# Travelling assembly robot: product brief

**Product**
A six-axis robot arm with gripper and camera, on a lifting column that travels along a floor rail.

**Who needs it, and why**
Assembly plants that run and repair their own machines. One robot should serve a whole work bench and the bins beyond it, beside the operator.

**Work**
- Payload 3 kg at the tool face, gripper and camera included.
- Parts up to 800 g and 140 mm wide, found loose in bins.
- Travel of at least 950 mm at 250 mm/s, our limit beside people.
- Fingertips pointing down must reach every height from 400 to 1,100 mm above the floor, 450 mm out from the arm's base axis.
- Lifting speed 25 mm/s.

**Limits**
- Floor space 1,900 x 850 mm with cables, without bench or arm sweep.
- Mass up to 125 kg.
- Supply 230 V, 1,100 W in all, through plugs from a separate control cabinet.
- Nothing may drop when power fails.
- With the bench bolted on, a 150 N push at the shoulder must not tip it.

**Must fit**
- Bench: two columns 650 mm apart, each foot with two 9 mm holes 290 mm apart.
- Tool face: ISO 9409-1-50-4-M6.
- Arm base: four M6 on a 110 mm circle and two 5 mm pins on the same circle, as on our other arm stands.

**Surroundings and upkeep**
- Dry indoor hall. No grease may drip from the arm onto parts.
- Any worn drive part or single arm joint is changed on site with hand tools within four hours.
- Guide wear is taken up without new parts.

**Business**
- 200 systems a year.
- Works cost up to €18,000 each, without the cabinet.

---

## What the arm has to hold

The gripper weighs 1.04 kg, the camera 0.65 kg, and brackets and screws about 0.3 kg. That leaves 1.0 kg for the part. With the part in the fingertips, the 3 kg centre about 118 mm beyond the tool face, 200 mm from the second wrist's axis. The camera pulls that centre about 23 mm off the tool's axis, so its lever on the first wrist is up to √(108² + 200²) = 227 mm.

| Joint | 3 kg load | Arm's own weight (estimate, to be weighed) | Total | Rated |
|---|---|---|---|---|
| Shoulder | 29.4 N × 0.684 m = 20.1 N m | 18 N m | 38 N m | 52 N m |
| Elbow | 29.4 N × 0.440 m = 12.9 N m | 6 N m | 19 N m | 28 N m |
| First wrist | 29.4 N × 0.227 m = 6.7 N m | 0.9 N m | 7.6 N m | 10 N m |

With the arm's sideways offset, about 39 N m reaches the column.

## Does it need the lift?

The links are 243.65 and 213.25 mm long. At 450 mm from the base axis with the tool down, they must span 350.4 mm sideways, which leaves √(456.9² − 350.4²) = 293 mm up or down. A fixed arm therefore covers 586 mm of height, and the brief asks for 700. A 300 mm lift brings it to 886 mm. Longer links would also do it, but they raise the shoulder's torque.

## Main choices

| Choice | Taken | Rejected | Why |
|---|---|---|---|
| Rail drive | toothed belt | rack and pinion | a rack leaves open greased teeth beside the operator and puts the servo on the carriage |
| Rail guide | rollers on two 16 mm rods held in the rail | ball rails | ball rails need machined seats over 1.4 m; cost decides |
| Lift | trapezoidal screw | ball screw | a ball screw runs back and needs a brake; cost decides |
| Joint housings | investment cast | die cast, or milled from solid | 200 to 600 a year don't repay a die, and a hollow tee wastes most of a block |

## Running along the floor

The rail is a 120 mm square extrusion, 1,410 mm long. Its top groove carries the belt's upper run and a chamber inside takes the return, so neither run stands out of the rail. The rods are laid in from the sides and the lips rolled over them.

About 45 kg moves. Each of the four rollers carries 441/4 = 110 N of weight, plus or minus 39/0.112/2 = 174 N from the arm stretched out square to the rail. Two studs are eccentric, to take out play.

The servo gives 2.4 N m × 10 / 0.0407 m = 589 N before losses, rated at 500 N. Accelerating 45 kg at 1 m/s² takes 45 N, so the 750 W set is generous. It is the first place to save if cost overruns. Beside the operator that surplus can crush, so the amplifier holds the servo to 150 N before losses: 45 N to accelerate and 105 N, nearly a quarter of the moving weight, for friction. Once friction is measured, the limit comes down to what the two need, and the push that remains is measured at the carriage. Servo and gearbox stand out sideways to 396 mm from the rail's middle. The plug shelf reaches 440 mm, so they don't widen the machine.

## Keeping the column steady at full lift

Two extruded tubes slide on eight acetal pads. At full lift, upper and lower pads are only 104 mm apart between centres. The arm's 39 N m then becomes 375 N. In the worst direction the slanted guide faces change one pad's load by 375/(4 × 0.87 × 0.49) = 220 N. Wedges preload each pad with 200 N, so that pad can just lift off with 3 kg at full stretch. The walls are 3.5 mm thick, and 7 mm at the corners where the pads run.

The motor turns the nut at 600 × 28/44 = 382 rpm. With 4 mm of lead that is 25.5 mm/s. The Tr20 x 4 thread climbs at 4°, below a friction angle of about 7°, so it holds by itself. Even with the whole column counted, it lifts about 32 kg, or 314 N plus the pads' friction, against a rated 1,400 N. That surplus could crush a hand under the arm, and no limit on it is in the model yet: the column controller must cap the motor's current at what weight and friction need, and the push left over must be measured.

## Six joints, one design

All joints share one layout in three sizes: a frameless motor, a 100 to 1 strain wave gear, a crossed roller bearing, a brake and a round board. The large motor gives 0.75 × 100 × about 0.7 = 52 N m. One layout means one repair method.

The output flange slides into its bearing, since a press fit would raise the rollers' preload. Lip seals keep grease inside. The brakes are toothed stars held by friction. They slip at an estimated 120, 53 and 17 N m at the joint, above the loads in the table, so they hold the arm yet can give way in a sudden stop.

## Pieces and processes

| Pieces | Material | Process | What it asks of the shape |
|---|---|---|---|
| Frame beams, rail, carriage, column tubes, clamps, belt jaws | 6063-T6 | extruded, sawn, drilled | constant section, with slots and screw ports built in |
| End blocks, upper chassis, gripper bracket | 6061-T6 | milled | few set-ups |
| Housings, elbow | A356 | investment cast, machined | stock only on seats and sockets |
| Arm foot, link tubes, tool flange | 6061-T6 | turned | round forms |
| Joint flanges, clamp discs, ring nuts | 7075-T6 | turned | seats cut in one chucking |
| Shafts, lift gears, screw foot | C45 | turned; gears hobbed | room for cutters |
| Plates, shelf, brackets | 6061-T6, 5052-H32 | laser cut, some bent | flat outlines |
| Pads, column rim | acetal | milled, laser cut | flat faces |
| Caps | ABS | injection moulded | draft, even 2 mm wall, no undercuts, so that a simple mould will do |

Bought: servo set, belt, pulleys, rollers, lift motor and screw, joint motors and their gears, bearings, gripper, camera, cable chains and plugs.

## Cables

One chain lies beside the rail and a second hangs beside the column. Power and bus wires run inside the arm from board to board. The camera's two cables take a 25 mm hose outside it, which limits most joints to ±180°. Three coded plugs on the shelf meet the cabinet's cables.

## Keeping it upright

The feet on the open side stand 107 mm from the rail's middle. Alone, the machine resists 1,089 N × 0.107 m = 117 N m. Less the arm's 39 N m, that is a push of about 60 N at 1.28 m. A wider frame would stand in the operator's way, so the bench holds it instead: its columns bolt to two plates on the side beam. For a 150 N push they must hold down about 330 N. Until the bench is on, someone leaning on the column can topple the machine, so the bench must be bolted on before the column goes on the carriage, and may come off only after it.

## Building and repairing it

Frame and rail come first, then carriage, end blocks, belt and drive. The column is built on its foot plate and, once the bench is bolted on, set on the carriage with four M8 screws. The arm goes on from the foot outward.

The near carriage end draws out with both belt clamps, so the belt is changed with the column in place. Arm joints part at radial screws under rubber bands, and no bond is broken. The lift's nut and pinion are bonded, and the pulleys, their bearings and the rail drive's coupling pressed on, so these spares must come fitted together, the lift motor and its pinion in the upper chassis. The upper pads are set from above. The lower pads and the roller studs' nuts are reached only with the column off the carriage.

## Check against the brief

| Target | Verdict |
|---|---|
| 3 kg payload | met on the torques above; arm weights to be confirmed |
| 800 g, 140 mm parts | met: 1.0 kg, 160 mm |
| Finding parts in bins | to be tested |
| 950 mm at 250 mm/s | met: 1,014 mm between the limit switches, 1,054 mm between the buffers, at 250 mm/s |
| Heights 400 to 1,100 mm | met: about 340 to 1,215 mm between the lift's end switches; the lowest is 395 mm with the fingers fully open |
| Lift 25 mm/s | met: 25.5 mm/s |
| 1,900 x 850 mm | met: 1,702 x 769 mm with cables |
| 125 kg | met: 111 kg, estimated |
| 230 V, 1,100 W | met: the ratings of drives, hand and camera add up to 1,100 W, but at 250 mm/s and 150 N the rail gives only 38 W of its 750 W |
| Nothing drops | to be tested: screw and brakes hold on sizing, but a joint can sink by up to 60°/100 = 0.6° before its six-toothed star catches, and the gripper's hold without power is unproven |
| 150 N push | to be tested with the bench; missed without it |
| Bench, tool and arm interfaces | met: bench plates 650 mm apart, each with two M8 threads 290 mm apart; tool face with four M6 on 50 mm, a 31.5 mm recess and a 6 mm pin hole; arm base with four M6 and two 5 mm pins on 110 mm |
| No dripping grease | to be tested |
| Repairs in four hours | to be tested |
| Guide wear | met: eccentric studs shift their rollers by up to 1 mm, and wedges their pads by 0.5 mm |
| €18,000 at 200 a year | not costed; served by the rods in the rail, the brakeless lift screw and the cast housings |

Known weak spots:
- The machine must not run without the bench.
- At full lift and full stretch, a column pad can lift off and let the arm show some play. Its preload must rise from 200 N to above 220 N before release, with the added friction counted in the lift's load.
- The arm has no hard stops, and some poses bring its links, camera or column together, so programs must keep clear of them. A hand could be caught there, so the controller itself stops the arm a hand's width, 100 mm, short. The camera can't work that far from the wrist: the controller lets it close on it only at a creep and stops it at a touch, and its squeeze is still to be measured.
- After a power failure at full wrist speed, that brake star needs inspection. A cracked one could let the wrist fall, so at every start, once the arm stands clear, the controller loads every tooth of each brake star beyond what it has to hold, and bars the arm if one gives.
- The motor socket's footprint on the boards must be checked against its maker's drawing.

Still to come are the cap on the lift's force, the measurements of the push at the carriage and under the lift and of the camera's squeeze, and a trial of the controller's stops and its brake test. All of them hold up the machine's release, since each guards a person.

design.py (build123d, millimetres) builds the pieces and their assembly, and ends with product, the parts list, where each made piece names the folder of its shop programs. Its other words: bodies: what moves as one, the first standing still; joins: how the copies of a body hold; joints: a tree, each at 0 in the pose drawn; stops: copies that meet at the end of a range; loops: pins that close a linkage; couples: gears, screws, belts and cables; cables: drawn only; order: each copy with the way it comes from, and how far; show: about six seconds of the product at work; stands: false if it is held, hung or bolted down; mounted: what a wall, door or bench holds; yearly: how many are made in a year; spec: the ratings, loads, sizes and flows of such a product; drives: what moves each axis; tools: tool points with their payload; tolerances: datums, sizes and fits that matter, by piece. Part 1 of 4:

FILE: design.py
"""Eight-axis cobot: a six-axis 3 kg arm with gripper and camera, on a lifting column that rides a belt-driven floor rail."""

import math
from contextlib import contextmanager
from functools import cache, partial
from types import SimpleNamespace as Sizes

from build123d import *


# ---------------------------------------------------------------- Standard sizes
PITCH = {2: 0.4, 2.5: 0.45, 3: 0.5, 4: 0.7, 5: 0.8, 6: 1, 8: 1.25, 12: 1.75, 16: 2}
TAP_DRILL = {2: 1.6, 2.5: 2.05, 3: 2.5, 4: 3.3, 5: 4.2, 6: 5, 8: 6.8, 12: 10.2, 16: 14}
CLEAR = {2: 2.4, 2.5: 2.9, 3: 3.4, 4: 4.5, 5: 5.5, 6: 6.6, 8: 9, 16: 17}
SLOT = Sizes(mouth=8, lip=4.5, wide=20, side=8, floor=11.6, deep=12.2, grid=40)  # profile slot 8
B6801, B6802, B6808, B6205 = (Sizes(bore=a, d=b, w=c) for a, b, c in ((12, 21, 5), (15, 24, 5), (40, 52, 7), (25, 52, 15)))
PRESS, SLIP, BOND = 0.02, 0.04, 0.06  # on the diameter: interference, play of a pilot, play of a bonded seat
LEAD = 0.4  # lead-in chamfer
EDGE_BREAK = 0.3  # on cut edges that a hand meets, where the piece is too large to tumble
KEY6, KEY8 = Sizes(b=6, h=6, long=20, shaft=3.5, hub=2.8), Sizes(b=8, h=7, long=40, shaft=4, hub=3.3)  # DIN 6885 A

# ---------------------------------------------------------------- Base frame
FRAME_TOP = 125
FRAME_Z = FRAME_TOP - SLOT.grid / 2
CROSS_X, CROSS_Y = (-200, 134), (-160, 1100)
SIDE_X, SIDE_Y = -240, (-334, 1274)
WIDE, NARROW = 160, 80  # the two profiles
BEAM_Y = (CROSS_Y[0] + WIDE / 2, CROSS_Y[1] - WIDE / 2)
OUTER_SLOT, INNER_SLOT = 60, 20  # slots of the wide profile, from its middle
BEAM_SCREW_Y = (120, 820)
FOOT_X, SIDE_FOOT_IN = 107, 40
PEG = Sizes(long=10, land=1, waist=4.5)  # of the end caps
FOOT_SLEEVE = 22  # it takes the squeeze of a foot's nuts through the hollow profile
CLAMP = Sizes(long=104, wide=22, base=9, high=17, web=4.5, nose=4.2, screw=13, heel=3, relief=0.6)
BENCH = Sizes(y=(-20, 630), long=330, t=10, bolt=145, screw=100)  # the plates that the work bench's two columns are bolted on
SHELF = Sizes(x=(85, 440), y=(980, 1170), t=5, screw_x=120, foot_hole=32, plug_x=(205, 280, 360), plug_y=1035, plug_screws=(20, 41), entries=(94, 71), earth=(410, 1000))
TRAY = Sizes(x=-169, y=(-235, 1178), wide=54, high=16, t=1.5, r=2)

# ---------------------------------------------------------------- Rail
RAIL, RAIL_Y = 120, (-220, 1190)
RAIL_Z = FRAME_TOP + RAIL / 2
RAIL_SLOT_Z = 140
RAIL_PORT_X, RAIL_PORT_Z = 41, (148, 213)
GROOVE_W, GROOVE_DEEP, TOP_LINE_X = 54, 11, 43
ROD_D, ROD_X, ROD_Z = 16, 56, 222
LIP = Sizes(at=10, wide=1.4, deep=2, mouth=16.6)  # the grooves that close the lips on a rod, and the seat's mouth as extruded
BELT = Sizes(pitch=8, wide=50, back=1.55, land=0.69, tooth=3.38, root=5.3, tip=2, teeth=32, groove=5.5, groove_deep=3.6, groove_edge=0.8)  # HTD 8M
PULLEY_R = BELT.pitch * BELT.teeth / (2 * math.pi)
PULLEY_Z, PULLEY_W = 202.5, 54
BLOCK = Sizes(wide=136, front=65, back=50, top=252, bore=88, waist=86, lead=1, window=(90, 60), corner=10.5, clip_at=56, clip_d=91.5, clip_t=3, pcd=110, grip=12, access=14, side_at=8)
PULLEY_Y = (RAIL_Y[0] - BLOCK.front, RAIL_Y[1] + BLOCK.front)
CARRIER_LONG, CARRIER_LIP = 24, 3
CARRIER_AT = BLOCK.clip_at - CARRIER_LONG
SHAFT = Sizes(d=30, half=BLOCK.clip_at - CARRIER_LIP - B6205.w, end=55, bore=14, stub=20, stub_end=96, key_at=83)
BELL = Sizes(long=76, d=92, bore=82, square=96, corner=125, flange=12, pilot=4, floor=8, gear_pilot=60, gear_pcd=70)  # face of a size 80 planetary gearbox
COUPLING = Sizes(d=55, at=3, screw=(-20, 48))
GEARBOX, SERVO = Sizes(d=80, long=92, adapter=22), Sizes(square=80, long=160, pcd=90, pilot=70, corner=102)  # catalogue sizes
BUFFER = Sizes(d=30, high=20, stud=9, t=10, z=185, holder=50)  # t: how far it stands beyond the end block
SWITCH = Sizes(x=-131, reach=30, gap=3)  # under the carriage's skirt, 20 mm before each buffer

# ---------------------------------------------------------------- Carriage
CAR = Sizes(wide=280, long=336, plate=10, top=290, deck=256, skirt=205, end=10, port=(70, 264), skirt_port=(131, 214), screw=(120, 135), slot=80)
COVER = Sizes(long=63, high=24, t=1.5, screw=25, window=16, oil=5)
PLATE_TOP = CAR.top + CAR.plate
ROLLER = Sizes(d=52, wide=20.6, reach=31.5, y=120, stud=16, shank=20, throw=1, recess=36, sunk=14)  # grooved track roller for a 16 mm rod
ROLLER_X = ROD_X + ROLLER.reach
GRIP = Sizes(wide=52, long=69, root=20, gap=16, low=235, top=258, tongue=268, roof=275, screw_x=17, pull=(7, 252), sunk=(10, 5), hold=(18, 260))  # belt clamps
TRAVEL = (RAIL_Y[0] + BUFFER.t + CAR.long / 2, RAIL_Y[1] - BUFFER.t - CAR.long / 2)
CHAIN = Sizes(wide=46, high=25, wall=3, pitch=30, arc=135, bend_y=-105, fixed_y=1145, moving_y=15, lug=28, lug_screws=(-12, 12), lying=24, carried=4)
CHAIN_BRACKET = Sizes(x=(-194, -106), y=(-10, 62), t=5, screw_x=-120, screw_y=(5, 47))
LOOP = Sizes(x=-110, wide=40, r=55, arc=120, fixed=770, lug=16, hanging=12, holder=12, seat=6, screw_y=(10, 23))  # the chain that hangs beside the column

# ---------------------------------------------------------------- Column
OUTER_FORM = [(81, 32, 15), (87, 66, 35), (67, 105, 4)]  # a quarter of the outline: x, y, corner radius
INNER_FORM = [(66, 31, 15), (68, 58, 30), (50, 90, 3)]
OUTER_X, OUTER_Y, INNER_Y = OUTER_FORM[0][0], OUTER_FORM[-1][1], INNER_FORM[-1][1]
COLUMN_WALL, CORNER_WALL, THIN_WALLS = 3.5, 7, (96, 56)  # the walls are thin over these widths in x and y
OUTER_LONG, INNER_LONG, RIM_T, TOP_T = 474, 488, 6, 12
OUTER_PORT, INNER_PORT, STRIP_X = (77, 61), (45, 82), 58
STRIP = Sizes(neck=6, foot=9.8, lip=2.5, deep=6.4, play=0.3)  # the cover strips, and what their slots are wider and deeper
ARM_Z = 1030
INNER_Z = ARM_Z - TOP_T - INNER_LONG
LIFT = (-200, 100)
TRACK = Sizes(gap=17, wide=26, back=15.5, access=20)  # the guide runs on the four slanted faces; back: from the inner tube's corner
PAD = Sizes(wide=23, high=40, t=10.3, chamfer=0.8, screw=(11.8, 5.5), hole=5)
WEDGE = Sizes(high=30, slope=0.1, screw=(3.7, -5.5))  # it goes 5 mm either way, and its pad 0.5
LIFT_BUFFER = Sizes(d=30, high=15, stud=9, y=60)
EARTH_AT = (-22, 991)
GLAND_AT = (-24, -75)
SCREW = Sizes(d=20, lead=4, long=370, end=14, foot=14, pin=5, pin_z=9, flange=60, base=5.8, shoulder=6, hole=8, hub=32, pcd=46)  # Tr20 x 4
GEARS = Sizes(module=1.5, wheel=44, pinion=28, wide=16, room=20, backlash=0.15)
MOTOR_Y = -GEARS.module * (GEARS.wheel + GEARS.pinion) / 2
LIFT_MOTOR = Sizes(d=56, gear=50, can=52, long=150, boss=32, pcd=44, shaft=12, out=30)
NUT = Sizes(d=30, flange=38, t=5)
CHASSIS = Sizes(low=15, high=32, sunk=(10, 5), screws=[(34, 36), (-34, 36), (34, -28), (-34, -28)], bore=48, seat=B6808.d + SLIP / 2, play=0.2)
LOWER_FORM = [(68, 69, 3), (77, 74, 2), (66, 94, 2), (47, 94, 2), (47, 98.5, 2)]
UPPER_FORM = [(42, 44, 6), (-42, 44, 6), (-42, -36, 10), (-28, -84, 14), (28, -84, 14), (42, -36, 10)]
END_SWITCH, SWITCH_LEAD = (38, 94.5), (33, 45)
MAGNET = Sizes(aside=6, beyond=7)  # each passes one end of its reed, and lies beyond the stroke so that it switches just before the stop

# ---------------------------------------------------------------- Arm
SHOULDER_HIGH, UPPER_ARM, FOREARM, WRIST, TOOL_REACH = 151.9, 243.65, 213.25, 85.35, 81.9
SHOULDER_OUT, ELBOW_BACK = 119.85, 92.85
POSE = Sizes(base=16, shoulder=0, elbow=-70, wrist1=-20, wrist2=-90, wrist3=-52)
WALL, CAST_STOCK = 2.5, 0.8  # housings
FACE, BEARING_Z = 2.5, 7.5  # from a joint's seam: where the housing starts, and its output bearing
NUT_PITCH = 0.75
POSTS = (60, 180, 300)  # spacers, by their angle from the branch
BRAKE = Sizes(angle=120, r=21, screws=(1.5, 7), star=20.5, root=14, teeth=6, t=1, thread=12, spring=0.9, nut=26, flange=2.5, hub=14, pilot=0.5, spanner=17)
COLLAR = Sizes(d=6, low=3, top=4.5, play=0.1)  # of the brake pin, lifted; play: in its saddle
TUBE_PLUG_ANGLE = 240
WIRE_TUBE, WIRE_BORE, ROTOR_BORE, CAM_SEAT, CAM_FLAT = 8, 7, 9, 14, 6.5
ROTOR_SEAL = Sizes(bore=16, d=22, w=3, plate=1.5, relief=0.5)  # it keeps the gear's grease from motor, brake and board
SHIM = Sizes(t=0.1, nip=0.03)  # picked to the width of each output bearing's inner ring, which the clamp disc's rim then nips
# Encoders: a chip beside the magnet ring gives the joint's angle, and so the rotor's turn; the rotor's own disc is read by light and has an index
CODE_DISC = Sizes(d=25, t=0.2, read_at=11)
OUTPUT_RING = Sizes(d=15, bore=10, high=5, sunk=2, collar=3.5, read_at=11)
SHIELD_T, SHIELD_BOSS, SHIELD_PILOT, COIL_GAP = 3, 27, 1.5, 0.8
LOW_POST, TOP_POST, BOARD_T, NOTCH = 8, 5, 1.6, 23
CAP = Sizes(wall=2, corner=8, draft=1.5, bead=2.2, gasket=1.35, foam=2, recess=5.6, boss=9.6)


def joint_size(d, h, b, top, rim, slant, post, screw, count, band, blend, bearing, gear, motor):
    """One size of joint. z runs from the seam at its output toward the cap; the branch points along x at height h and ends at b. Its inside"""
    s = Sizes(d=d, h=h, b=b, top=top, rim=rim, slant=slant, post=post, screw=screw, count=count, band=band, blend=blend, bearing=bearing, gear=gear, motor=motor)
    s.spigot, s.seat_d, s.neck = d - 3 - 2 * screw, d - 2.4, d - 1
    s.head = {3: 5.6, 4: 7.5}[screw]  # DIN 965
    s.seal, s.thread, s.journal, s.recess = bearing.seal, bearing.d + 2, bearing.bore - SLIP / 2, bearing.bore - 5
    s.bearing_top = BEARING_Z + bearing.w
    s.floor = s.bearing_top - 6
    s.sleeve = s.floor - 0.5
    s.cup = s.bearing_top + 2.5
    s.ring = s.cup + gear.boss_t
    s.spline = s.cup + gear.deep
    s.nose = s.spline - B6801.w - 1
    s.spline_top = s.spline + gear.w
    s.wall = s.spline_top + ROTOR_SEAL.plate
    s.coil = s.wall + (7 if motor.d > gear.pcd else COIL_GAP)
    s.stack = s.coil + motor.head
    s.magnet = s.stack - 1
    s.shield = s.stack + motor.stack + motor.head + COIL_GAP
    s.rear = s.shield + SHIELD_T - 0.5 - B6802.w
    s.pocket = s.coil if motor.d > gear.pcd else s.wall + 11
    s.star = s.shield + SHIELD_T + 1.5
    s.nut = s.star + BRAKE.t + BRAKE.spring
    s.rotor_top = s.nut + BRAKE.flange + BRAKE.pilot
    s.board = s.shield + SHIELD_T + LOW_POST
    s.board_top = s.board + BOARD_T
    s.hub = s.board_top - OUTPUT_RING.sunk
    s.notch = post - 2.5
    s.plate = top - s.board_top > 15
    s.cap_seat = s.board_top + TOP_POST + (1 + TOP_POST) * s.plate
    return s


LARGE = joint_size(90, 56, SHOULDER_OUT - 56, 112, 91.5, 13, 38, 4, 8, 10, 8, Sizes(bore=50, d=80, w=13, seal=(60, 72), shim=62),
                   Sizes(size=20, d=70, w=7.5, pcd=62, deep=21.3, pitch_d=50.8, boss=32, boss_t=4.3, bore=16, boss_pcd=24, count=8, screw=(5, 18), ring_count=16),
                   Sizes(d=70, stack=10, head=5, gap_d=51, gap=0.6, bore=40, rim=2))
MEDIUM = joint_size(76, 48, 56, 100.5, 81, 11, 30, 3, 6, 8, 9, Sizes(bore=40, d=65, w=10, seal=(50, 58), shim=50),
                    Sizes(size=17, d=60, w=6.5, pcd=54, deep=21.4, pitch_d=43.2, boss=27.2, boss_t=3.6, bore=11, boss_pcd=19, count=6, screw=(5, 18), ring_count=16),
                    Sizes(d=50, stack=14, head=4, gap_d=35, gap=0.6, bore=26, rim=1.6))
SMALL = joint_size(64, 44, WRIST - 44, 91, 73.5, 11, 24.5, 3, 6, 8, 6, Sizes(bore=30, d=55, w=10, seal=(37, 47), shim=42),
                   Sizes(size=14, d=50, w=6, pcd=44, deep=18.5, pitch_d=35.6, boss=23, boss_t=3, bore=11, boss_pcd=17, count=6, screw=(4, 16), ring_count=8),
                   Sizes(d=40, stack=12, head=3.6, gap_d=25.5, gap=0.4, bore=17, rim=1.5))
RATIO = 100
SLIP_RING = Sizes(d=22, long=14, flange=44.5, t=2.4, pcd=35)  # in the last joint
ELBOW = Sizes(h=ELBOW_BACK - MEDIUM.h, b=47, blend=6)
UPPER_TUBE = Sizes(d=66, bore=58, long=UPPER_ARM - LARGE.b - MEDIUM.b, ends=(LARGE, MEDIUM), flares=(18, 9))
FORE_TUBE = Sizes(d=54, bore=46, long=FOREARM - ELBOW.b - SMALL.b, ends=(SMALL, SMALL), flares=(12, 9))
FOOT = Sizes(d=128, high=SHOULDER_HIGH - LARGE.h, rim=14, cone=80, bore=90, pcd=110, seat=13, recess=14.6, pin=5, spot=18, cable_z=26, cable_angle=195)
TOOL = Sizes(d=63, long=TOOL_REACH - SMALL.h, pcd=50, recess=31.5, recess_deep=6, pin=6, room=50, ledge=22, well=28, board=45, board_screw=18, socket_z=16)  # ISO 9409-1-50-4-M6
BOARD_RELIEF = Sizes(d=TOOL.board - 2, deep=1, land=7.5, corner=3.5)  # under the tool board's copper: it lies only on its bare rim and on a land at each screw

# ---------------------------------------------------------------- Hand, camera and hose
CAMERA = Sizes(wide=80, high=135, tilt=10, bend=40, along=48, screws=30, window=44, t=5, r=6)
BRACKET = Sizes(x=62, y=50, t=14, sunk=(11, 7), high=35, gap=54.1, lead=0.8, bore=22, screw_y=10, screw_z=26)
PIN_SLOT = Sizes(wide=TOOL.pin + SLIP / 2, long=7, deep=4)  # along the radius: the pilot centres the gripper's bracket, and the pin only clocks it
HAND = Sizes(wide=54, thick=40, top=CAMERA.t + BRACKET.t, neck=85, head=41, end=153, slot=27, outer=(26, 128), inner=(10, 140), link=80, lean=4, tip=272, pin=5, swing=(-7, 67))
OPENING = 20
HOSE_D, LIFT_CABLE_D, TRUNK_D, WIRE_D, PHASE_D = 25, 10, 6.5, 1.6, 1.4
STRAP_W = 20
HOLDERS = {"upper": Sizes(d=UPPER_TUBE.d, out=70, wide=STRAP_W, at=142, angle=-100), "fore": Sizes(d=FORE_TUBE.d, out=80, wide=STRAP_W, at=92, angle=-5),
           "wrist": Sizes(d=TOOL.d, out=80, wide=13, at=-9, angle=140)}

# ---------------------------------------------------------------- Sketches and holes that many pieces use
UP = (Align.CENTER, Align.CENTER, Align.MIN)
DOWN = (Align.CENTER, Align.CENTER, Align.MAX)
BOTH = (1, -1)
FLIP = Rot(180, 0, 0)
SECTION_TABLE, HOLE_TABLE = [], []


def frame(origin, z, x=None):
    return Location(Plane(origin=origin, x_dir=x, z_dir=z))


def half_section(*points):
    """Half of a round piece, from (diameter, z) points; a third number is the radius of an arc that ends there."""
    with BuildSketch(Plane.XZ, mode=Mode.PRIVATE) as sketch:
        with BuildLine():
            for a, b in zip(points, points[1:] + points[:1]):
                ends = (a[0] / 2, a[1]), (b[0] / 2, b[1])
                if math.dist(*ends) > 1e-6:
                    RadiusArc(*ends, b[2]) if len(b) > 2 else Line(*ends)
        make_face()
    SECTION_TABLE.append(sketch.sketch)
    return sketch.sketch


def outline(points, plane=Plane.XY):
    """A polygon from (x, y) points; a third number rounds that corner."""
    turn = sum(a[0] * b[1] - a[1] * b[0] for a, b in zip(points, points[1:] + points[:1]))
    with BuildSketch(plane, mode=Mode.PRIVATE) as sketch:
        Polygon(*[p[:2] for p in points[::1 if turn > 0 else -1]], align=None)
        for p in points:
            if len(p) > 2:
                fillet(sketch.vertices().sort_by_distance((*p[:2], 0))[0], p[2])
    return sketch.sketch


def twofold(half):
    return half + [(-p[0], *p[1:]) for p in half[::-1]]


def fourfold(quarter):
    return twofold(quarter) + [(p[0], -p[1], *p[2:]) for p in twofold(quarter)[::-1]]


def corners(x, y, z=0):
    return [Pos(i * x, j * y, z) for i in BOTH for j in BOTH]


def pair(x, y, z=0):
    return [Pos(i * x, y, z) for i in BOTH]


def circle_of(d, count, z=0, start=0):
    return [Rot(0, 0, start + k * 360 / count) * Pos(d / 2, 0, z) for k in range(count)]


def flipped(places):
    return [at * FLIP for at in places]


def list_holes(places, d, deep, tapped=False, blind=False, pitch=None, head=0):
    HOLE_TABLE.extend(Sizes(at=at, d=d, deep=deep, tapped=tapped, blind=blind, pitch=pitch, head=head) for at in places)


def recessed(places, d, deep):
    with Locations(*places):
        Cylinder(d / 2, deep, align=DOWN, mode=Mode.SUBTRACT)


def drilled(places, d, deep):
    list_holes(places, d, deep)
    recessed(places, d, deep)


def pointed(places, d, deep):
    """Blind holes that end in the drill's point."""
    drilled(places, d, deep)
    with Locations(*[at * Pos(0, 0, -deep) for at in places]):
        Cone(0, d / 2, 0.3 * d, align=DOWN, mode=Mode.SUBTRACT)


def tapped(places, d, deep, blind=True, pitch=None):
    list_holes(places, d, deep, True, blind, pitch)
    recessed(places, d, deep)
    if blind:
        recessed(places, TAP_DRILL[d], deep + 3 * PITCH[d])


def seated(places, d, deep, lead=LEAD):
    with BuildPart(mode=Mode.PRIVATE) as seat:
        revolve(half_section((0, 0.2), (d + 2 * lead + 0.4, 0.2), (d, -lead), (d, -deep), (0, -deep)), Axis.Z)
    with Locations(*places):
        add(seat.part, mode=Mode.SUBTRACT)


def countersunk(places, d, head, deep):
    list_holes(places, d, deep, head=head)
    seated(places, d, deep, (head - d) / 2)


def keyway(key, d, z):
    """A closed keyway in a shaft along z, on its +x side."""
    with BuildSketch(Plane.YZ.offset(d / 2 - key.shaft), mode=Mode.PRIVATE) as slot:
        with Locations((0, z)):
            SlotOverall(key.long, key.b, rotation=90)
    extrude(slot.sketch, amount=key.h, mode=Mode.SUBTRACT)


def key_slot(key, d, long):
    """The keyway through a hub about z, on its +x side."""
    Box(d / 2 + key.hub, key.b, 2 * long, align=(Align.MIN, Align.CENTER, Align.CENTER), mode=Mode.SUBTRACT)


def key_place(key, d, z):
    return frame((d / 2 - key.shaft, 0, z), (1, 0, 0), (0, 0, 1))


def hexagon(flats, z):
    with BuildSketch(Plane.XY.offset(z), mode=Mode.PRIVATE) as sketch:
        RegularPolygon(flats / 2, 6, major_radius=False)
    return sketch.sketch


def t_slot():
    """A slot 8 that opens upward at y = 0."""
    return outline(twofold([(SLOT.floor / 2, -SLOT.deep), (SLOT.wide / 2, -SLOT.side), (SLOT.wide / 2, -SLOT.lip), (SLOT.mouth / 2, -SLOT.lip), (SLOT.mouth / 2, 1)]))


# ---------------------------------------------------------------- Standard parts
CAP_HEAD = {2: (3.8, 1.5), 2.5: (4.5, 2), 3: (5.5, 2.5), 4: (7, 3), 5: (8.5, 4), 6: (10, 5), 8: (13, 6)}
BUTTON_HEAD = {2.5: (4.7, 1.4, 1.5), 3: (5.7, 1.65, 2), 4: (7.6, 2.2, 2.5), 5: (9.5, 2.75, 3), 6: (10.5, 3.3, 4)}
SUNK_SOCKET = {3: 2, 4: 2.5, 6: 4, 8: 5}


def shank(d, long):
    tip = min(0.12 * d, 0.6)
    return [(0, -long), (d - 2 * tip, -long), (d, tip - long)]


def make_cap_screw(d, long):
    head, socket = CAP_HEAD[d]
    with BuildPart() as screw:
        revolve(half_section(*shank(d, long), (d, 0), (head, 0), (head, 0.9 * d), (0.9 * head, d), (0, d)), Axis.Z)
        extrude(hexagon(socket, d), amount=-0.55 * d, mode=Mode.SUBTRACT)
    return screw.part


def make_button_screw(d, long):
    head, high, socket = BUTTON_HEAD[d]
    with BuildPart() as screw:
        revolve(half_section(*shank(d, long), (d, 0), (head, 0), (head, 0.15 * high), (1.25 * socket, high, -0.7 * head), (0, high)), Axis.Z)
        extrude(hexagon(socket, high), amount=-0.65 * high, mode=Mode.SUBTRACT)
    return screw.part


def make_sunk_screw(d, long, head=None):
    head = head or 2.24 * d
    with BuildPart() as screw:
        revolve(half_section(*shank(d, long), (d, (d - head) / 2), (head, 0), (0, 0)), Axis.Z)
        extrude(hexagon(SUNK_SOCKET[d], 0), amount=-0.38 * d, mode=Mode.SUBTRACT)
    return screw.part


def make_set_screw(d, long):
    with BuildPart() as screw:
        revolve(half_section(*shank(d, long), (d, 0), (0, 0)), Axis.Z)
        extrude(hexagon(d / 2, 0), amount=-0.6 * d, mode=Mode.SUBTRACT)
    return screw.part


def make_shoulder_screw():
    with BuildPart() as screw:
        revolve(half_section(*shank(5, 9.5), (5, 0), (6, 0), (6, SCREW.shoulder), (10, SCREW.shoulder), (10, SCREW.shoulder + 4), (9, SCREW.shoulder + 4.5), (0, SCREW.shoulder + 4.5)), Axis.Z)
        extrude(hexagon(3, SCREW.shoulder + 4.5), amount=-2.5, mode=Mode.SUBTRACT)
    return screw.part


def make_ring(bore, d, high):
    with BuildPart() as ring:
        Cylinder(d / 2, high, align=UP)
        if bore:
            Hole(bore / 2)
    return ring.part


def raceway(b, play=0):
    """The inner ring's land and its groove. The balls that run in it are drawn as a ridge on the outer ring"""
    land, groove, middle = b.bore + 0.32 * (b.d - b.bore) + play, b.w / 10, b.w / 2
    return land, [(land, middle + groove), (land - 2 * groove, middle), (land, middle - groove)]


def make_inner_ring(b):
    land, groove = raceway(b)
    with BuildPart() as ring:
        revolve(half_section((land, 0), (b.bore, 0), (b.bore, b.w), (land, b.w), *groove), Axis.Z)
    return ring.part


def make_outer_ring(b):
    (inner, balls), race = raceway(b, 0.1), b.d - 0.3 * (b.d - b.bore)
    with BuildPart() as ring:  # with its balls and shields
        revolve(half_section((inner, 0.3), (race, 0.3), (race, 0), (b.d - 0.6, 0), (b.d, 0.3), (b.d, b.w - 0.3), (b.d - 0.6, b.w), (race, b.w), (race, b.w - 0.3), (inner, b.w - 0.3), *balls), Axis.Z)
    return ring.part


def make_nut(d, flats, high):
    with BuildPart() as nut:
        extrude(hexagon(flats, 0), amount=high)
        Hole(d / 2)
    return nut.part


def make_slot_nut():
    with BuildPart() as nut:
        extrude(outline(twofold([(4.35, -6.4), (6.75, -4), (6.75, 0), (3.9, 0), (3.9, 1.2)]), Plane.YZ), amount=10, both=True)
        Hole(4)
    return nut.part


def make_key(key):
    with BuildPart() as part:
        with BuildSketch():
            SlotOverall(key.long, key.b)
        extrude(amount=key.h)
    return part.part


def make_spacer(long, stud):
    with BuildPart() as post:
        extrude(hexagon(4.5, 0), amount=long)
        Cylinder(1.25, stud, align=DOWN)
        drilled([Pos(0, 0, long)], 2.5, 4)
    return post.part


def make_gland(thread, flats, cable):
    dome, high = flats - 0.6, flats + 3
    with BuildPart() as gland:
        revolve(half_section((0, -8), (thread, -8), (thread, 5.5), (dome, 5.5), (dome, high - 4), (dome - 4, high, -5), (0, high)), Axis.Z)
        extrude(hexagon(flats, 0), amount=3.5)
        extrude(hexagon(flats, 6.5), amount=high - 12)
        Hole(cable / 2 + 0.05)
    return gland.part


# ---------------------------------------------------------------- Base frame
def cores(wide):
    return [SLOT.grid * (k + 0.5) - wide / 2 for k in range(wide // SLOT.grid)]


@cache
def profile_section(wide):
    half = SLOT.grid / 2
    with BuildSketch(mode=Mode.PRIVATE) as section:
        RectangleRounded(wide, SLOT.grid, 2)
        with Locations(*[Location((x, i * half), 90 - 90 * i) for x in cores(wide) for i in BOTH], *[Location((i * wide / 2, 0), -90 * i) for i in BOTH]):
            add(T_SLOT, mode=Mode.SUBTRACT)
        with Locations(*[(x, 0) for x in cores(wide)]):
            Circle(TAP_DRILL[8] / 2, mode=Mode.SUBTRACT)
        with Locations(*[(x + half, 0) for x in cores(wide)[:-1]]):
            add(PROFILE_VOID, mode=Mode.SUBTRACT)
    return section.sketch


T_SLOT = t_slot()
PROFILE_VOID = outline(fourfold([(12, 6), (7.5, 10.5), (7.5, 16)]))


def make_base_beam():
    with BuildPart() as beam:
        extrude(profile_section(WIDE), amount=BEAM_Y[1] - BEAM_Y[0])
        drilled([frame((i * INNER_SLOT, SLOT.grid / 2, y - BEAM_Y[0]), (0, 1, 0)) for i in BOTH for y in BEAM_SCREW_Y], CLEAR[8], SLOT.grid)
    return beam.part


def make_cross_member():
    with BuildPart() as member:
        extrude(profile_section(WIDE), amount=CROSS_X[1] - CROSS_X[0])
        drilled([frame((0, SLOT.grid / 2, i * FOOT_X - CROSS_X[0]), (0, 1, 0)) for i in BOTH], FOOT_SLEEVE + 0.5, SLOT.grid)
        tapped([Pos(i * OUTER_SLOT, 0, 0) * FLIP for i in BOTH], 8, 24, blind=False)
    return member.part


def make_side_beam():
    long = SIDE_Y[1] - SIDE_Y[0]
    with BuildPart() as beam:
        extrude(profile_section(NARROW), amount=long)
        drilled([frame((0, SLOT.grid / 2, z), (0, 1, 0)) for z in (SIDE_FOOT_IN, long - SIDE_FOOT_IN)], FOOT_SLEEVE + 0.5, SLOT.grid)
        drilled([frame((NARROW / 2, 0, y + i * OUTER_SLOT - SIDE_Y[0]), (1, 0, 0)) for y in CROSS_Y for i in BOTH], CLEAR[8], NARROW)
    return beam.part


BENCH_SCREWS = corners(INNER_SLOT, BENCH.screw, BENCH.t)


def make_bench_plate():
    with BuildPart() as plate:
        with BuildSketch():
            RectangleRounded(NARROW, BENCH.long, 2)
        extrude(amount=BENCH.t)
        chamfer(plate.edges().filter_by(Plane.XY), EDGE_BREAK)
        countersunk(BENCH_SCREWS, CLEAR[8], 2.24 * 8, BENCH.t)
        tapped([Pos(0, i * BENCH.bolt, BENCH.t) for i in BOTH], 8, BENCH.t, blind=False)  # for the foot of the bench's column
    return plate.part


def make_end_cap(wide):
    """One round peg places it. The others are diamond pegs, which grip across the row and leave room along it."""
    first, *others = cores(wide)
    r = TAP_DRILL[8] / 2 + PRESS
    diamond = outline([(PEG.waist / 2, 0), *twofold([(PEG.land / 2, r)]), (-PEG.waist / 2, 0), *twofold([(-PEG.land / 2, -r)])])
    with BuildSketch(mode=Mode.PRIVATE) as peg:
        Circle(r)
        add(diamond, mode=Mode.INTERSECT)
    with BuildPart() as cap:
        with BuildSketch():
            RectangleRounded(wide, SLOT.grid, 2)
        extrude(amount=4)
        chamfer(cap.edges().group_by(Axis.Z)[-1], 0.8)
        with Locations((first, 0)):
            Cylinder(r, PEG.long, align=DOWN)
        chamfer(cap.edges().group_by(Axis.Z)[0], LEAD)
        with BuildSketch():
            with Locations(*[(x, 0) for x in others]):
                add(peg.sketch)
        extrude(amount=1 - PEG.long)
    return cap.part


def make_foot_stud():
    with BuildPart() as stud:
        revolve(half_section((0, 8), (12, 8), (12, 20), (16, 20), (16, 135), (14, 136), (0, 136)), Axis.Z)
        extrude(hexagon(17, 20), amount=8)
    return stud.part


def make_foot_sleeve():
    return make_ring(CLEAR[16], FOOT_SLEEVE, SLOT.grid)


def make_foot_pad():
    with BuildPart() as pad:
        revolve(half_section((0, 0), (100, 0), (100, 6), (96, 8), (36, 12), (28, 18), (12, 18), (12, 8), (0, 8)), Axis.Z)
    return pad.part


def clamp_section():
    """It stands on its heel and its nose, so its screws pull the nose down on the edge of the rail's slot."""
    lip, heel = RAIL_SLOT_Z - SLOT.mouth / 2 - FRAME_TOP, CLAMP.wide - CLAMP.heel
    return outline([(0, CLAMP.relief), (heel - CLAMP.relief, CLAMP.relief), (heel, 0), (CLAMP.wide, 0), (CLAMP.wide, CLAMP.base, 1), (CLAMP.web, CLAMP.base, 1), (CLAMP.web, CLAMP.high, 2),
                    (-CLAMP.nose, CLAMP.high, 1), (-CLAMP.nose, lip, 0.5), (0, lip)])


def make_rail_clamp():
    with BuildPart() as clamp:
        extrude(clamp_section(), amount=CLAMP.long / 2, both=True)
        drilled([frame((CLAMP.screw, CLAMP.base, i * SLOT.grid), (0, 1, 0)) for i in BOTH], CLEAR[8], CLAMP.base)
    return clamp.part


PLUG_SCREWS = [Pos(x, SHELF.plug_y) * at for x in SHELF.plug_x for at in corners(*SHELF.plug_screws, SHELF.t)]
SHELF_EARTH = Pos(*SHELF.earth, SHELF.t)
SHELF_SCREWS = [Pos(SHELF.screw_x, CROSS_Y[1] + i * OUTER_SLOT, SHELF.t) for i in BOTH]


def make_plug_shelf():
    (x0, x1), (y0, y1) = SHELF.x, SHELF.y
    with BuildPart() as shelf:
        extrude(outline([(x0, y0, 4), (x1, y0, 4), (x1, y1 + 6, 4), (x0, y1 + 6, 4)]), amount=SHELF.t)
        drilled([Pos(FOOT_X, CROSS_Y[1], SHELF.t)], SHELF.foot_hole, SHELF.t)
        chamfer(shelf.edges().filter_by(Plane.XY), EDGE_BREAK)
        drilled(SHELF_SCREWS, CLEAR[8], SHELF.t)
        tapped(PLUG_SCREWS + [SHELF_EARTH], 5, SHELF.t, blind=False)
    return shelf.part


def make_heavy_plug():
    with BuildPart() as plug:
        with BuildSketch():
            RectangleRounded(52, 94, 5)
        extrude(amount=5)
        with BuildSketch():
            RectangleRounded(43, 72, 5)
        extrude(amount=112)
        fillet(plug.edges().group_by(Axis.Z)[-1], 4)
        with Locations((0, 0, 54)):
            Box(52, 73, 8)  # locking levers
        with Locations(*[frame((0, -36, z), (0, -1, 0)) for z in SHELF.entries]):
            Cylinder(11, 3, align=UP)  # the hood has the pins, and all cables of the machine
        with Locations(frame((0, 36, 26), (0, 1, 0))):
            Cylinder(15, 6, align=UP)  # the housing has the sockets; the cabinet's cables come in here
        drilled([frame((0, 42, 26), (0, 1, 0))], 25, 12)
        drilled(corners(*SHELF.plug_screws, 5), CLEAR[5], 5)
    return plug.part


TRAY_SCREW_Y = (CROSS_Y[0] - OUTER_SLOT, CROSS_Y[1] + OUTER_SLOT)


def make_chain_tray():
    x, t = TRAY.wide / 2, TRAY.t
    with BuildPart() as tray:
        extrude(outline(twofold([(x, 0, TRAY.r + t), (x, TRAY.high), (x - t, TRAY.high), (x - t, t, TRAY.r)]), Plane.XZ.offset(-TRAY.y[1])), amount=TRAY.y[1] - TRAY.y[0])
        chamfer(tray.edges().filter_by(Axis.Y).group_by(Axis.Z)[-1], EDGE_BREAK)  # the edges of its ends are broken as much
        drilled([Pos(0, y, t) for y in TRAY_SCREW_Y], CLEAR[8], t)
    return tray.part


CONTROLLER_SCREWS = [Pos(INNER_SLOT, i * 105, 5) for i in BOTH]


def make_column_controller():
    with BuildPart() as case:
        with BuildSketch():
            RectangleRounded(78, 190, 6)
        extrude(amount=56)
        fillet(case.edges().group_by(Axis.Z)[-1], 4)
        with Locations((INNER_SLOT, 0, 0)):
            Box(24, 230, 5, align=UP)
        with BuildSketch(Plane.YZ):
            Rectangle(200, 120)
            RectangleRounded(187, 109, 3, mode=Mode.SUBTRACT)
        extrude(amount=1, both=True, mode=Mode.SUBTRACT)  # the lid's seam
        drilled([frame((39, 0, 28), (1, 0, 0), (0, 1, 0)) * at for at in corners(81, 17)], 8, 3)  # the lid's screws
        with Locations(*[frame((39, i * 45, 32), (1, 0, 0)) for i in BOTH]):
            Cylinder(11, 4, align=UP)  # blanked entries
        drilled(CONTROLLER_SCREWS, CLEAR[8], 5)
    return case.part


# ---------------------------------------------------------------- Rail
RAIL_PORTS = [(i * RAIL_PORT_X, z - RAIL_Z) for i in BOTH for z in RAIL_PORT_Z]


def rail_section(rolled=True):
    """The rods are laid into open seats, and a roller closes the lips on them."""
    half = RAIL / 2
    groove, line = (outline([(-wide / 2, 0), (0, -deep), (wide / 2, 0)]) for wide, deep in ((LIP.wide, LIP.deep), (1, 0.5)))
    mouth = outline(twofold([(ROD_D / 2, ROD_X - half), (LIP.mouth / 2, 0)]))
    with BuildSketch(mode=Mode.PRIVATE) as section:
        RectangleRounded(RAIL, RAIL, 2)
        with Locations((0, half)):
            Rectangle(GROOVE_W, 2 * GROOVE_DEEP, mode=Mode.SUBTRACT)
        with Locations(*pair(TOP_LINE_X, half)):
            add(line, mode=Mode.SUBTRACT)
        with Locations(*pair(ROD_X, ROD_Z - RAIL_Z)):
            Circle(ROD_D / 2, mode=Mode.SUBTRACT)
        with Locations(*[Location((i * half, ROD_Z - RAIL_Z + y), -90 * i) for i in BOTH for y in ((-LIP.at, LIP.at) if rolled else (0,))]):
            add(groove if rolled else mouth, mode=Mode.SUBTRACT)
        with Locations(*[Location((i * half, RAIL_SLOT_Z - RAIL_Z), -90 * i) for i in BOTH], *[Location((i * INNER_SLOT, -half), 180) for i in BOTH]):
            add(T_SLOT, mode=Mode.SUBTRACT)
        with Locations(*RAIL_PORTS):
            Circle(TAP_DRILL[8] / 2, mode=Mode.SUBTRACT)
        add(outline(twofold([(34, -44, 3), (34, -19, 3), (56, -19, 3), (56, 20, 3), (34, 20, 3), (34, 45, 3)])), mode=Mode.SUBTRACT)  # the belt returns here
        with Locations((44, 53), (-44, 53)):
            RectangleRounded(24, 7, 2, mode=Mode.SUBTRACT)
    return section.sketch


def make_rail(rolled=True):
    long = RAIL_Y[1] - RAIL_Y[0]
    with BuildPart() as rail:
        extrude(rail_section(rolled), amount=long)
        tapped([Pos(*p, long) for p in RAIL_PORTS] + [Pos(*p, 0) * FLIP for p in RAIL_PORTS], 8, 22, blind=False)
    return rail.part


def make_guide_rod():
    return make_ring(0, ROD_D, RAIL_Y[1] - RAIL_Y[0] - 1)


BLOCK_SCREWS = [frame((BLOCK.front - BLOCK.grip, z - PULLEY_Z, i * RAIL_PORT_X), (-1, 0, 0)) for i in BOTH for z in RAIL_PORT_Z]
ACCESS_DEEP = BLOCK.back + BLOCK.front - BLOCK.grip
BLOCK_ACCESS = [at * Pos(0, 0, ACCESS_DEEP) for at in BLOCK_SCREWS]  # closed by flush plugs
BLOCK_SIDE_SCREWS = [frame((BLOCK.front - BLOCK.side_at, RAIL_PORT_Z[1] - PULLEY_Z, i * BLOCK.wide / 2), (0, 0, i)) for i in BOTH]


def make_end_block():
    """About the pulley's axis z; the rail lies toward +x, and y is up."""
    half = BLOCK.wide / 2
    low, top = FRAME_TOP - PULLEY_Z, BLOCK.top - PULLEY_Z
    with BuildPart() as block:
        extrude(outline([(BLOCK.front, low), (BLOCK.front, top), (-BLOCK.back, top, 3), (-BLOCK.back, low, 3)]), amount=half, both=True)
        chamfer(block.edges().filter_by(Axis.Z).group_by(Axis.X)[-1], EDGE_BREAK)
        chamfer(block.edges().filter_by(Plane.XY), EDGE_BREAK)
        Hole(BLOCK.waist / 2)
        with BuildSketch(Plane.YZ.offset(BLOCK.front)):
            RectangleRounded(*BLOCK.window, BLOCK.corner)
        extrude(amount=-BLOCK.front, mode=Mode.SUBTRACT)
        for side in (Rot(), FLIP):
            seated([side * Pos(0, 0, half)], BLOCK.bore, half - CARRIER_AT, BLOCK.lead)
            recessed([side * Pos(0, 0, BLOCK.clip_at + BLOCK.clip_t + 0.15)], BLOCK.clip_d, BLOCK.clip_t + 0.15)  # DIN 472 groove
            tapped([side * at for at in circle_of(BLOCK.pcd, 4, half, 45)], 6, 15)
        recessed(BLOCK_ACCESS, BLOCK.access, ACCESS_DEEP)
        drilled(flipped([at * Pos(0, 0, -BLOCK.grip) for at in BLOCK_SCREWS]), CLEAR[8], BLOCK.grip)
        tapped(BLOCK_SIDE_SCREWS, 6, 15)  # spare fixing points, each closed by a screw
    return block.part


def make_bearing_carrier():
    d, bore, seat = BLOCK.bore - SLIP, B6205.d - PRESS / 2, CARRIER_LONG - CARRIER_LIP
    with BuildPart() as carrier:
        revolve(half_section((B6205.d + 2, 0), (d - 2, 0), (d, 1), (d, CARRIER_LONG - LEAD), (d - 2 * LEAD, CARRIER_LONG), (48, CARRIER_LONG), (46, CARRIER_LONG - 1), (46, seat), (bore, seat), (bore, 1)), Axis.Z)
    return carrier.part


def make_circlip():
    with BuildPart() as clip:
        with BuildSketch():
            Circle(BLOCK.clip_d / 2)
            with Locations((0, -1.5)):
                Circle(BLOCK.clip_d / 2 - 5.5, mode=Mode.SUBTRACT)
            Rectangle(12, BLOCK.clip_d, align=(Align.CENTER, Align.MAX), mode=Mode.SUBTRACT)
        extrude(amount=BLOCK.clip_t)
    return clip.part


def shaft_body():
    """From the free end of a pulley shaft over the pulley's seat to the second journal."""
    journal, seat = B6205.bore + PRESS / 2, SHAFT.d + 2 * PRESS
    return [(journal - 2, -SHAFT.end), (journal, 1 - SHAFT.end), (journal, -SHAFT.half), (seat - 1, -SHAFT.half), (seat, 0.5 - SHAFT.half), (seat, SHAFT.half - 0.5), (seat - 1, SHAFT.half), (journal, SHAFT.half),
            (journal, SHAFT.end - 1), (journal - 2, SHAFT.end)]


def make_idler_shaft():
    with BuildPart() as shaft:
        revolve(half_section((SHAFT.bore, -SHAFT.end), *shaft_body(), (SHAFT.bore, SHAFT.end)), Axis.Z)
        keyway(KEY8, SHAFT.d, 0)
    return shaft.part


def make_drive_shaft():
    stub = SHAFT.stub + PRESS
    with BuildPart() as shaft:
        revolve(half_section((0, -SHAFT.end), *shaft_body(), (stub, SHAFT.end), (stub, SHAFT.stub_end - 1), (stub - 2, SHAFT.stub_end), (0, SHAFT.stub_end)), Axis.Z)
        keyway(KEY8, SHAFT.d, 0)
        keyway(KEY6, SHAFT.stub, SHAFT.key_at)
    return shaft.part


def make_pulley():
    r = PULLEY_R - BELT.land
    gap = outline([(r - BELT.tooth - 0.3, -1.4), (r + 0.3, -3.1), (r + 0.3, 3.1), (r - BELT.tooth - 0.3, 1.4)])
    with BuildPart() as pulley:
        with BuildSketch():
            Circle(r)
            with PolarLocations(0, BELT.teeth):
                add(gap, mode=Mode.SUBTRACT)
        extrude(amount=PULLEY_W / 2, both=True)
        Hole(SHAFT.d / 2)
        key_slot(KEY8, SHAFT.d, PULLEY_W)
    return pulley.part


def belt_point(s, out):
    """s along the loop from the top of the idler, and so far outside the pitch line."""
    span, arc, r = PULLEY_Y[1] - PULLEY_Y[0], math.pi * PULLEY_R, PULLEY_R + out
    lap, s = divmod(s, span + arc)
    turn = max(s - span, 0) / PULLEY_R
    x, y = min(s, span) + r * math.sin(turn), r * math.cos(turn)
    return (span - x, -y) if lap else (x, y)


BELT_TOOTH = [(-BELT.root / 2, -BELT.land), (-BELT.tip / 2, -BELT.land - BELT.tooth), (BELT.tip / 2, -BELT.land - BELT.tooth), (BELT.root / 2, -BELT.land)]


def make_belt():
    span = PULLEY_Y[1] - PULLEY_Y[0]
    teeth = outline([belt_point((k + 0.5) * BELT.pitch + s, out) for k in range(2 * span // BELT.pitch + BELT.teeth) for s, out in BELT_TOOTH])
    with BuildPart() as belt:
        with BuildSketch():
            with Locations((span / 2, 0)):
                SlotCenterToCenter(span, 2 * (PULLEY_R + BELT.back))
            add(teeth, mode=Mode.SUBTRACT)
            with Locations((BELT_JOIN - PULLEY_Y[0], PULLEY_R)):
                Rectangle(GRIP.gap + 2 * GRIP.root + 1, 12, mode=Mode.SUBTRACT)  # its two ends
        extrude(amount=BELT.wide / 2, both=True)
    return belt.part


def make_coupling_housing():
    pilot, floor = BLOCK.bore - SLIP, BELL.long - BELL.floor
    with BuildPart() as bell:
        revolve(half_section((BELL.bore, -BELL.pilot), (pilot - 2 * LEAD, -BELL.pilot), (pilot, LEAD - BELL.pilot), (pilot, 0), (BELL.corner, 0), (BELL.corner, BELL.flange), (BELL.d, BELL.flange), (BELL.d, BELL.long - 1),
                             (BELL.d - 2, BELL.long), (BELL.gear_pilot + 2 * LEAD, BELL.long), (BELL.gear_pilot, BELL.long - LEAD), (BELL.gear_pilot, floor), (BELL.bore, floor)), Axis.Z)
        Box(BELL.square, BELL.square, 3 * BELL.long, mode=Mode.INTERSECT)
        drilled(circle_of(BLOCK.pcd, 4, BELL.flange, 45), CLEAR[6], BELL.flange)
        drilled(circle_of(BELL.gear_pcd, 4, BELL.long, 45), CLEAR[6], BELL.floor)
        drilled([frame((COUPLING.screw[0], -BELL.d / 2, COUPLING.at + COUPLING.screw[1]), (0, -1, 0))], 8, 15)  # for the key of the coupling's clamp screw
    return bell.part


def make_coupling():
    with BuildPart() as coupling:
        revolve(half_section((SHAFT.stub, 0), (COUPLING.d, 0), (COUPLING.d, 22), (COUPLING.d - 2, 22), (COUPLING.d - 2, 34), (COUPLING.d, 34), (COUPLING.d, 56), (SHAFT.stub, 56)), Axis.Z)
        key_slot(KEY6, SHAFT.stub, 56)
        with Locations((COUPLING.screw[0], 0, 36)):
            Box(22, 1.5, 20, align=UP, mode=Mode.SUBTRACT)  # the hub on the gearbox's side is slit
        with Locations(frame((COUPLING.screw[0], 0, COUPLING.screw[1]), (0, 1, 0))):
            Cylinder(3, 20)  # its clamp screw
    return coupling.part


def motor_square(z):
    with BuildSketch(Plane.XY.offset(z), mode=Mode.PRIVATE) as sketch:
        Rectangle(SERVO.square, SERVO.square)
        Circle(SERVO.corner / 2, mode=Mode.INTERSECT)
    return sketch.sketch


GEARBOX_SCREWS, SERVO_SCREWS = flipped(circle_of(BELL.gear_pcd, 4, 0, 45)), circle_of(SERVO.pcd, 4, GEARBOX.long, 45)


def make_gearbox():
    with BuildPart() as case:
        Cylinder(GEARBOX.d / 2 - 0.5, GEARBOX.long, align=UP)
        Cylinder(BELL.gear_pilot / 2, 3, align=DOWN)
        extrude(motor_square(GEARBOX.long), amount=-GEARBOX.adapter)
        drilled([Pos(0, 0, GEARBOX.long)], SERVO.pilot, 4)
        drilled([Pos(0, 0, GEARBOX.long)], 19.1, 37)
        drilled([Pos(0, 0, GEARBOX.long - 27)], 25.1, GEARBOX.long)
        tapped(GEARBOX_SCREWS, 6, 10, blind=False)
        tapped(SERVO_SCREWS, 5, 10, blind=False)
    return case.part


def make_gearbox_shaft():
    with BuildPart() as shaft:
        Cylinder(12.5, GEARBOX.long - 27.1, align=UP)
        drilled([Pos(0, 0, GEARBOX.long)], 19.2, 37)  # the planets aren't drawn
        Cylinder(SHAFT.stub / 2, 42, align=DOWN)
        with Locations((SHAFT.stub / 2 - 0.5, 0, -29)):
            Box(KEY6.h, KEY6.b, KEY6.long)
    return shaft.part


def make_servo():
    with BuildPart() as servo:
        extrude(motor_square(0), amount=SERVO.long)
        Cylinder(SERVO.pilot / 2, 3, align=DOWN)
        drilled(circle_of(SERVO.pcd + 6, 4, SERVO.long, 45), 20, SERVO.long - 8)
        drilled(circle_of(SERVO.pcd, 4, 8, 45), CLEAR[5], 8)
        with Locations((0, SERVO.square / 2, 85), (0, SERVO.square / 2, 135)):
            Box(26, 24, 24)  # power and encoder sockets
        drilled([Pos(0, 0, 100)], 19.1, 103)
    return servo.part


def make_servo_shaft():
    with BuildPart() as shaft:
        with Locations((0, 0, -36)):
            Cylinder(9.5, 136, align=UP)
    return shaft.part


def make_buffer(b):
    with BuildPart() as buffer:
        Cylinder(b.d / 2, b.high, align=UP)
        Cylinder(4, b.stud, align=DOWN)
    return buffer.part


BUFFER_BACK = BUFFER.high - BUFFER.t
BUFFER_SCREWS = [Pos(0, at.position.Y + PULLEY_Z - BUFFER.z, at.position.X + BUFFER_BACK - BLOCK.front) for at in circle_of(BLOCK.pcd, 4, 0, 225)[:2]]


def make_buffer_holder():
    """About the buffer's axis z, with y up. It is screwed to the two lower holes on the bench's side of an end block"""
    with BuildPart() as holder:
        with Locations((0, BUFFER.d / 2)):
            Box(BUFFER.d, BUFFER.holder, BLOCK.front + BLOCK.back - BUFFER_BACK, align=(Align.CENTER, Align.MAX, Align.MAX))
        tapped([Pos()], 8, 12)
        drilled([at * frame((BUFFER.d / 2, 0, 0), (1, 0, 0)) for at in BUFFER_SCREWS], CLEAR[6], BUFFER.d)
    return holder.part


def make_rail_switch():
    high, near, far = CAR.skirt - FRAME_TOP - SWITCH.gap, 10 - SWITCH.reach, -10 - SWITCH.reach
    with BuildPart() as switch:
        extrude(outline([(10, 0), (10, 5), (near, 5), (near, high, 2), (far, high, 2), (far, 0)], Plane.XZ), amount=10, both=True)
        Hole(CLEAR[8] / 2)
    return switch.part


# ---------------------------------------------------------------- Carriage
CAR_PORTS = [(i * x, z) for x, z in (CAR.port, CAR.skirt_port) for i in BOTH]
CAR_HALF = CAR.long / 2 - CAR.end
BELT_JOIN = GRIP.long + GRIP.gap / 2 - CAR_HALF
BELT_CLAMPS = [frame((0, BELT_JOIN + i * GRIP.gap / 2, 0), (i, 0, 0), (0, i, 0)) for i in (-1, 1)]
COVERS = [frame((i * CAR.wide / 2, ROD_Z, j * (CAR_HALF - COVER.long / 2)), (i, 0, 0), (0, 0, 1)) for i in BOTH for j in BOTH]


def carriage_section():
    x, skirt = CAR.wide / 2, CAR.wide / 2 - 18
    with BuildSketch(mode=Mode.PRIVATE) as section:
        add(outline(twofold([(GROOVE_W / 2, GRIP.roof, 1), (GROOVE_W / 2, CAR.deck, 1), (skirt, CAR.deck, 3), (skirt, CAR.skirt, 1), (x, CAR.skirt, 2), (x, CAR.top, 1)])))
        with Locations(*[Location((i * x, CAR.top - 18), -90 * i) for i in BOTH], *pair(CAR.slot, CAR.top)):
            add(T_SLOT, mode=Mode.SUBTRACT)
        for at, z, wide, high in ((46, 273, 30, 26), (131, 240, 10, 32)):  # hollows
            with Locations((at, z), (-at, z)):
                RectangleRounded(wide, high, 2, mode=Mode.SUBTRACT)
        with Locations(*CAR_PORTS):
            Circle(TAP_DRILL[6] / 2, mode=Mode.SUBTRACT)
    return section.sketch

def make_carriage():
    """Its section stands at its true height y, and runs along z."""
    def spots(x, z, y, way):
        return [frame((i * x, y, j * z), (0, way, 0)) for i in BOTH for j in BOTH]

    with BuildPart() as carriage:
        extrude(carriage_section(), amount=CAR_HALF, both=True)
        tapped([frame((*p, i * CAR_HALF), (0, 0, i)) for p in CAR_PORTS for i in BOTH], 6, 14, blind=False)
        studs = spots(ROLLER_X, ROLLER.y, CAR.top, 1)
        drilled(studs, ROLLER.shank, CAR.top - CAR.deck)
        recessed(studs, ROLLER.recess, ROLLER.sunk)
        tapped(spots(*CAR.screw, CAR.top, 1), 8, 17)
        for z, d in ((-ROLLER.y, COVER.window), (0, COVER.oil), (ROLLER.y, COVER.window)):  # the rods are oiled through the middle ones
            drilled([frame((i * CAR.wide / 2, ROD_Z, z), (i, 0, 0)) for i in BOTH], d, 18)
        tapped([cover * at for cover in COVERS for at in pair(COVER.screw, 0)], 3, 6)
    return carriage.part


def make_side_cover():
    with BuildPart() as cover:
        with BuildSketch():
            RectangleRounded(COVER.long, COVER.high, 2)
        extrude(amount=COVER.t)
        drilled(pair(COVER.screw, 0, COVER.t), CLEAR[3], COVER.t)
    return cover.part


def make_carriage_end():
    x, inner, over = CAR.wide / 2, RAIL / 2 + 1, RAIL_Z + RAIL / 2 + 1
    rod, low, reach = ROD_X + ROD_D / 2 + 1, BUFFER.z - BUFFER.d / 2, BLOCK.wide / 2 + BUFFER.d
    with BuildPart() as plate:
        extrude(outline(twofold([(inner, over, 1), (inner, ROD_Z + 9), (rod, ROD_Z + 5), (rod, CAR.skirt, 2), (x, CAR.skirt, 2), (x, CAR.top - 23), (x - 10, CAR.top - 23, 2), (x - 10, CAR.top - 13, 2),
                                 (x, CAR.top - 13), (x, CAR.top, 1)])), amount=CAR.end)
        extrude(outline([(-rod, CAR.skirt + 3), (-rod, low, 6), (-reach, low, 6), (-reach - 20, CAR.skirt + 3)]), amount=CAR.end)  # the lug that meets the buffer
        with BuildSketch():
            with Locations(*pair(CAR.slot, CAR.top), *pair(CAR.screw[0], CAR.top)):
                add(T_SLOT)
        extrude(amount=CAR.end, mode=Mode.SUBTRACT)
        drilled([Pos(*p, CAR.end) for p in CAR_PORTS], CLEAR[6], CAR.end)
        drilled(pair(*GRIP.pull, CAR.end), CLEAR[5], CAR.end)
        recessed(pair(*GRIP.pull, CAR.end), *GRIP.sunk)  # the tension screws' heads lie flush, and leave the buffer its whole stroke
        countersunk(pair(*GRIP.hold, CAR.end), CLEAR[6], 2.24 * 6, CAR.end)
    return plate.part


def make_roller():
    half, r = ROLLER.wide / 2, ROD_D / 2
    edge = math.sqrt(r**2 - (ROLLER.reach - ROLLER.d / 2) ** 2)
    with BuildPart() as roller:
        revolve(half_section((28.1, -half), (ROLLER.d, -half), (ROLLER.d, -edge), (ROLLER.d, edge, r), (ROLLER.d, half), (28.1, half)), Axis.Z)
    return roller.part


STUD_SEAT = CAR.deck - ROD_Z
STUD_NUT = CAR.top - ROLLER.sunk - ROD_Z


def make_roller_stud(throw=0):
    """About the roller's axis, with the roller's inner ring; a key in the socket below turns it."""
    low = -ROLLER.wide / 2 - 0.05
    with BuildPart() as stud:
        revolve(half_section((0, low - 4), (31, low - 4), (31, low), (28, low), (28, -low), (31, -low), (31, STUD_SEAT), (0, STUD_SEAT)), Axis.Z)
        with Locations((0, throw, 0)):
            Cylinder((ROLLER.shank - SLIP) / 2, STUD_NUT - 1, align=UP)
            Cylinder(ROLLER.stud / 2, STUD_NUT + 13, align=UP)
        extrude(hexagon(8, low - 4), amount=7, mode=Mode.SUBTRACT)
    return stud.part


BELT_TOP = round(PULLEY_Z + PULLEY_R + BELT.back, 1)
GRIP_SCREWS = [frame((GRIP.root / 2, GRIP.top, i * GRIP.screw_x), (0, 1, 0)) for i in BOTH]
GRIP_FACE = Rot(0, 90, 0)


def belt_clamp_section():
    """The toothed jaw under the belt. x runs along the belt from the jaw's root, y is the height."""
    land = BELT_TOP - BELT.back - BELT.land
    jaw = outline([(0, GRIP.low, 1), (GRIP.long, GRIP.low, 1), (GRIP.long, land), (GRIP.root, land), (GRIP.root, GRIP.top, 1), (0, GRIP.top, 1)])
    with BuildSketch(mode=Mode.PRIVATE) as section:
        add(jaw)
        with Locations(*[(GRIP.root + (k + 0.5) * BELT.pitch, land) for k in range((GRIP.long - GRIP.root) // BELT.pitch)]):
            SlotOverall(2 * BELT.groove_deep, BELT.groove, rotation=90, mode=Mode.SUBTRACT)  # for the round teeth of HTD 8M
        fillet([v for v in section.vertices() if abs(v.Y - land) < 0.01 and v.X > GRIP.root + 1], BELT.groove_edge)
    return section.sketch


def make_belt_clamp(pulled=False):
    pulls = flipped([GRIP_FACE * at for at in pair(*GRIP.pull)])
    with BuildPart() as clamp:
        extrude(belt_clamp_section(), amount=GRIP.wide / 2, both=True)
        tapped(GRIP_SCREWS, 6, 12)
        if pulled:
            tapped(pulls, 5, GRIP.root, blind=False)
        else:
            drilled(pulls, CLEAR[5], GRIP.root)
    return clamp.part


def make_tension_clamp():
    return make_belt_clamp(pulled=True)


def belt_block_section():
    """It lies on the belt's back, with a tongue over the jaw's root, and slides under the roof of the carriage's channel."""
    top = GRIP.roof - 0.6
    return outline([(0, GRIP.top), (GRIP.root, GRIP.top, 1), (GRIP.root, BELT_TOP, 1), (GRIP.long, BELT_TOP, 1), (GRIP.long, top, 1), (GRIP.root, top, 1), (GRIP.root, GRIP.tongue, 1), (0, GRIP.tongue, 1)])


def make_belt_block():
    with BuildPart() as block:
        extrude(belt_block_section(), amount=GRIP.wide / 2, both=True)
        drilled(flipped(GRIP_SCREWS), CLEAR[6], GRIP.tongue - GRIP.top)
        drilled([GRIP_FACE * at for at in pair(*GRIP.pull, GRIP.long)], CLEAR[5], GRIP.long - GRIP.root)
        tapped([GRIP_FACE * at for at in pair(*GRIP.hold, GRIP.long)], 6, 12)
    return block.part
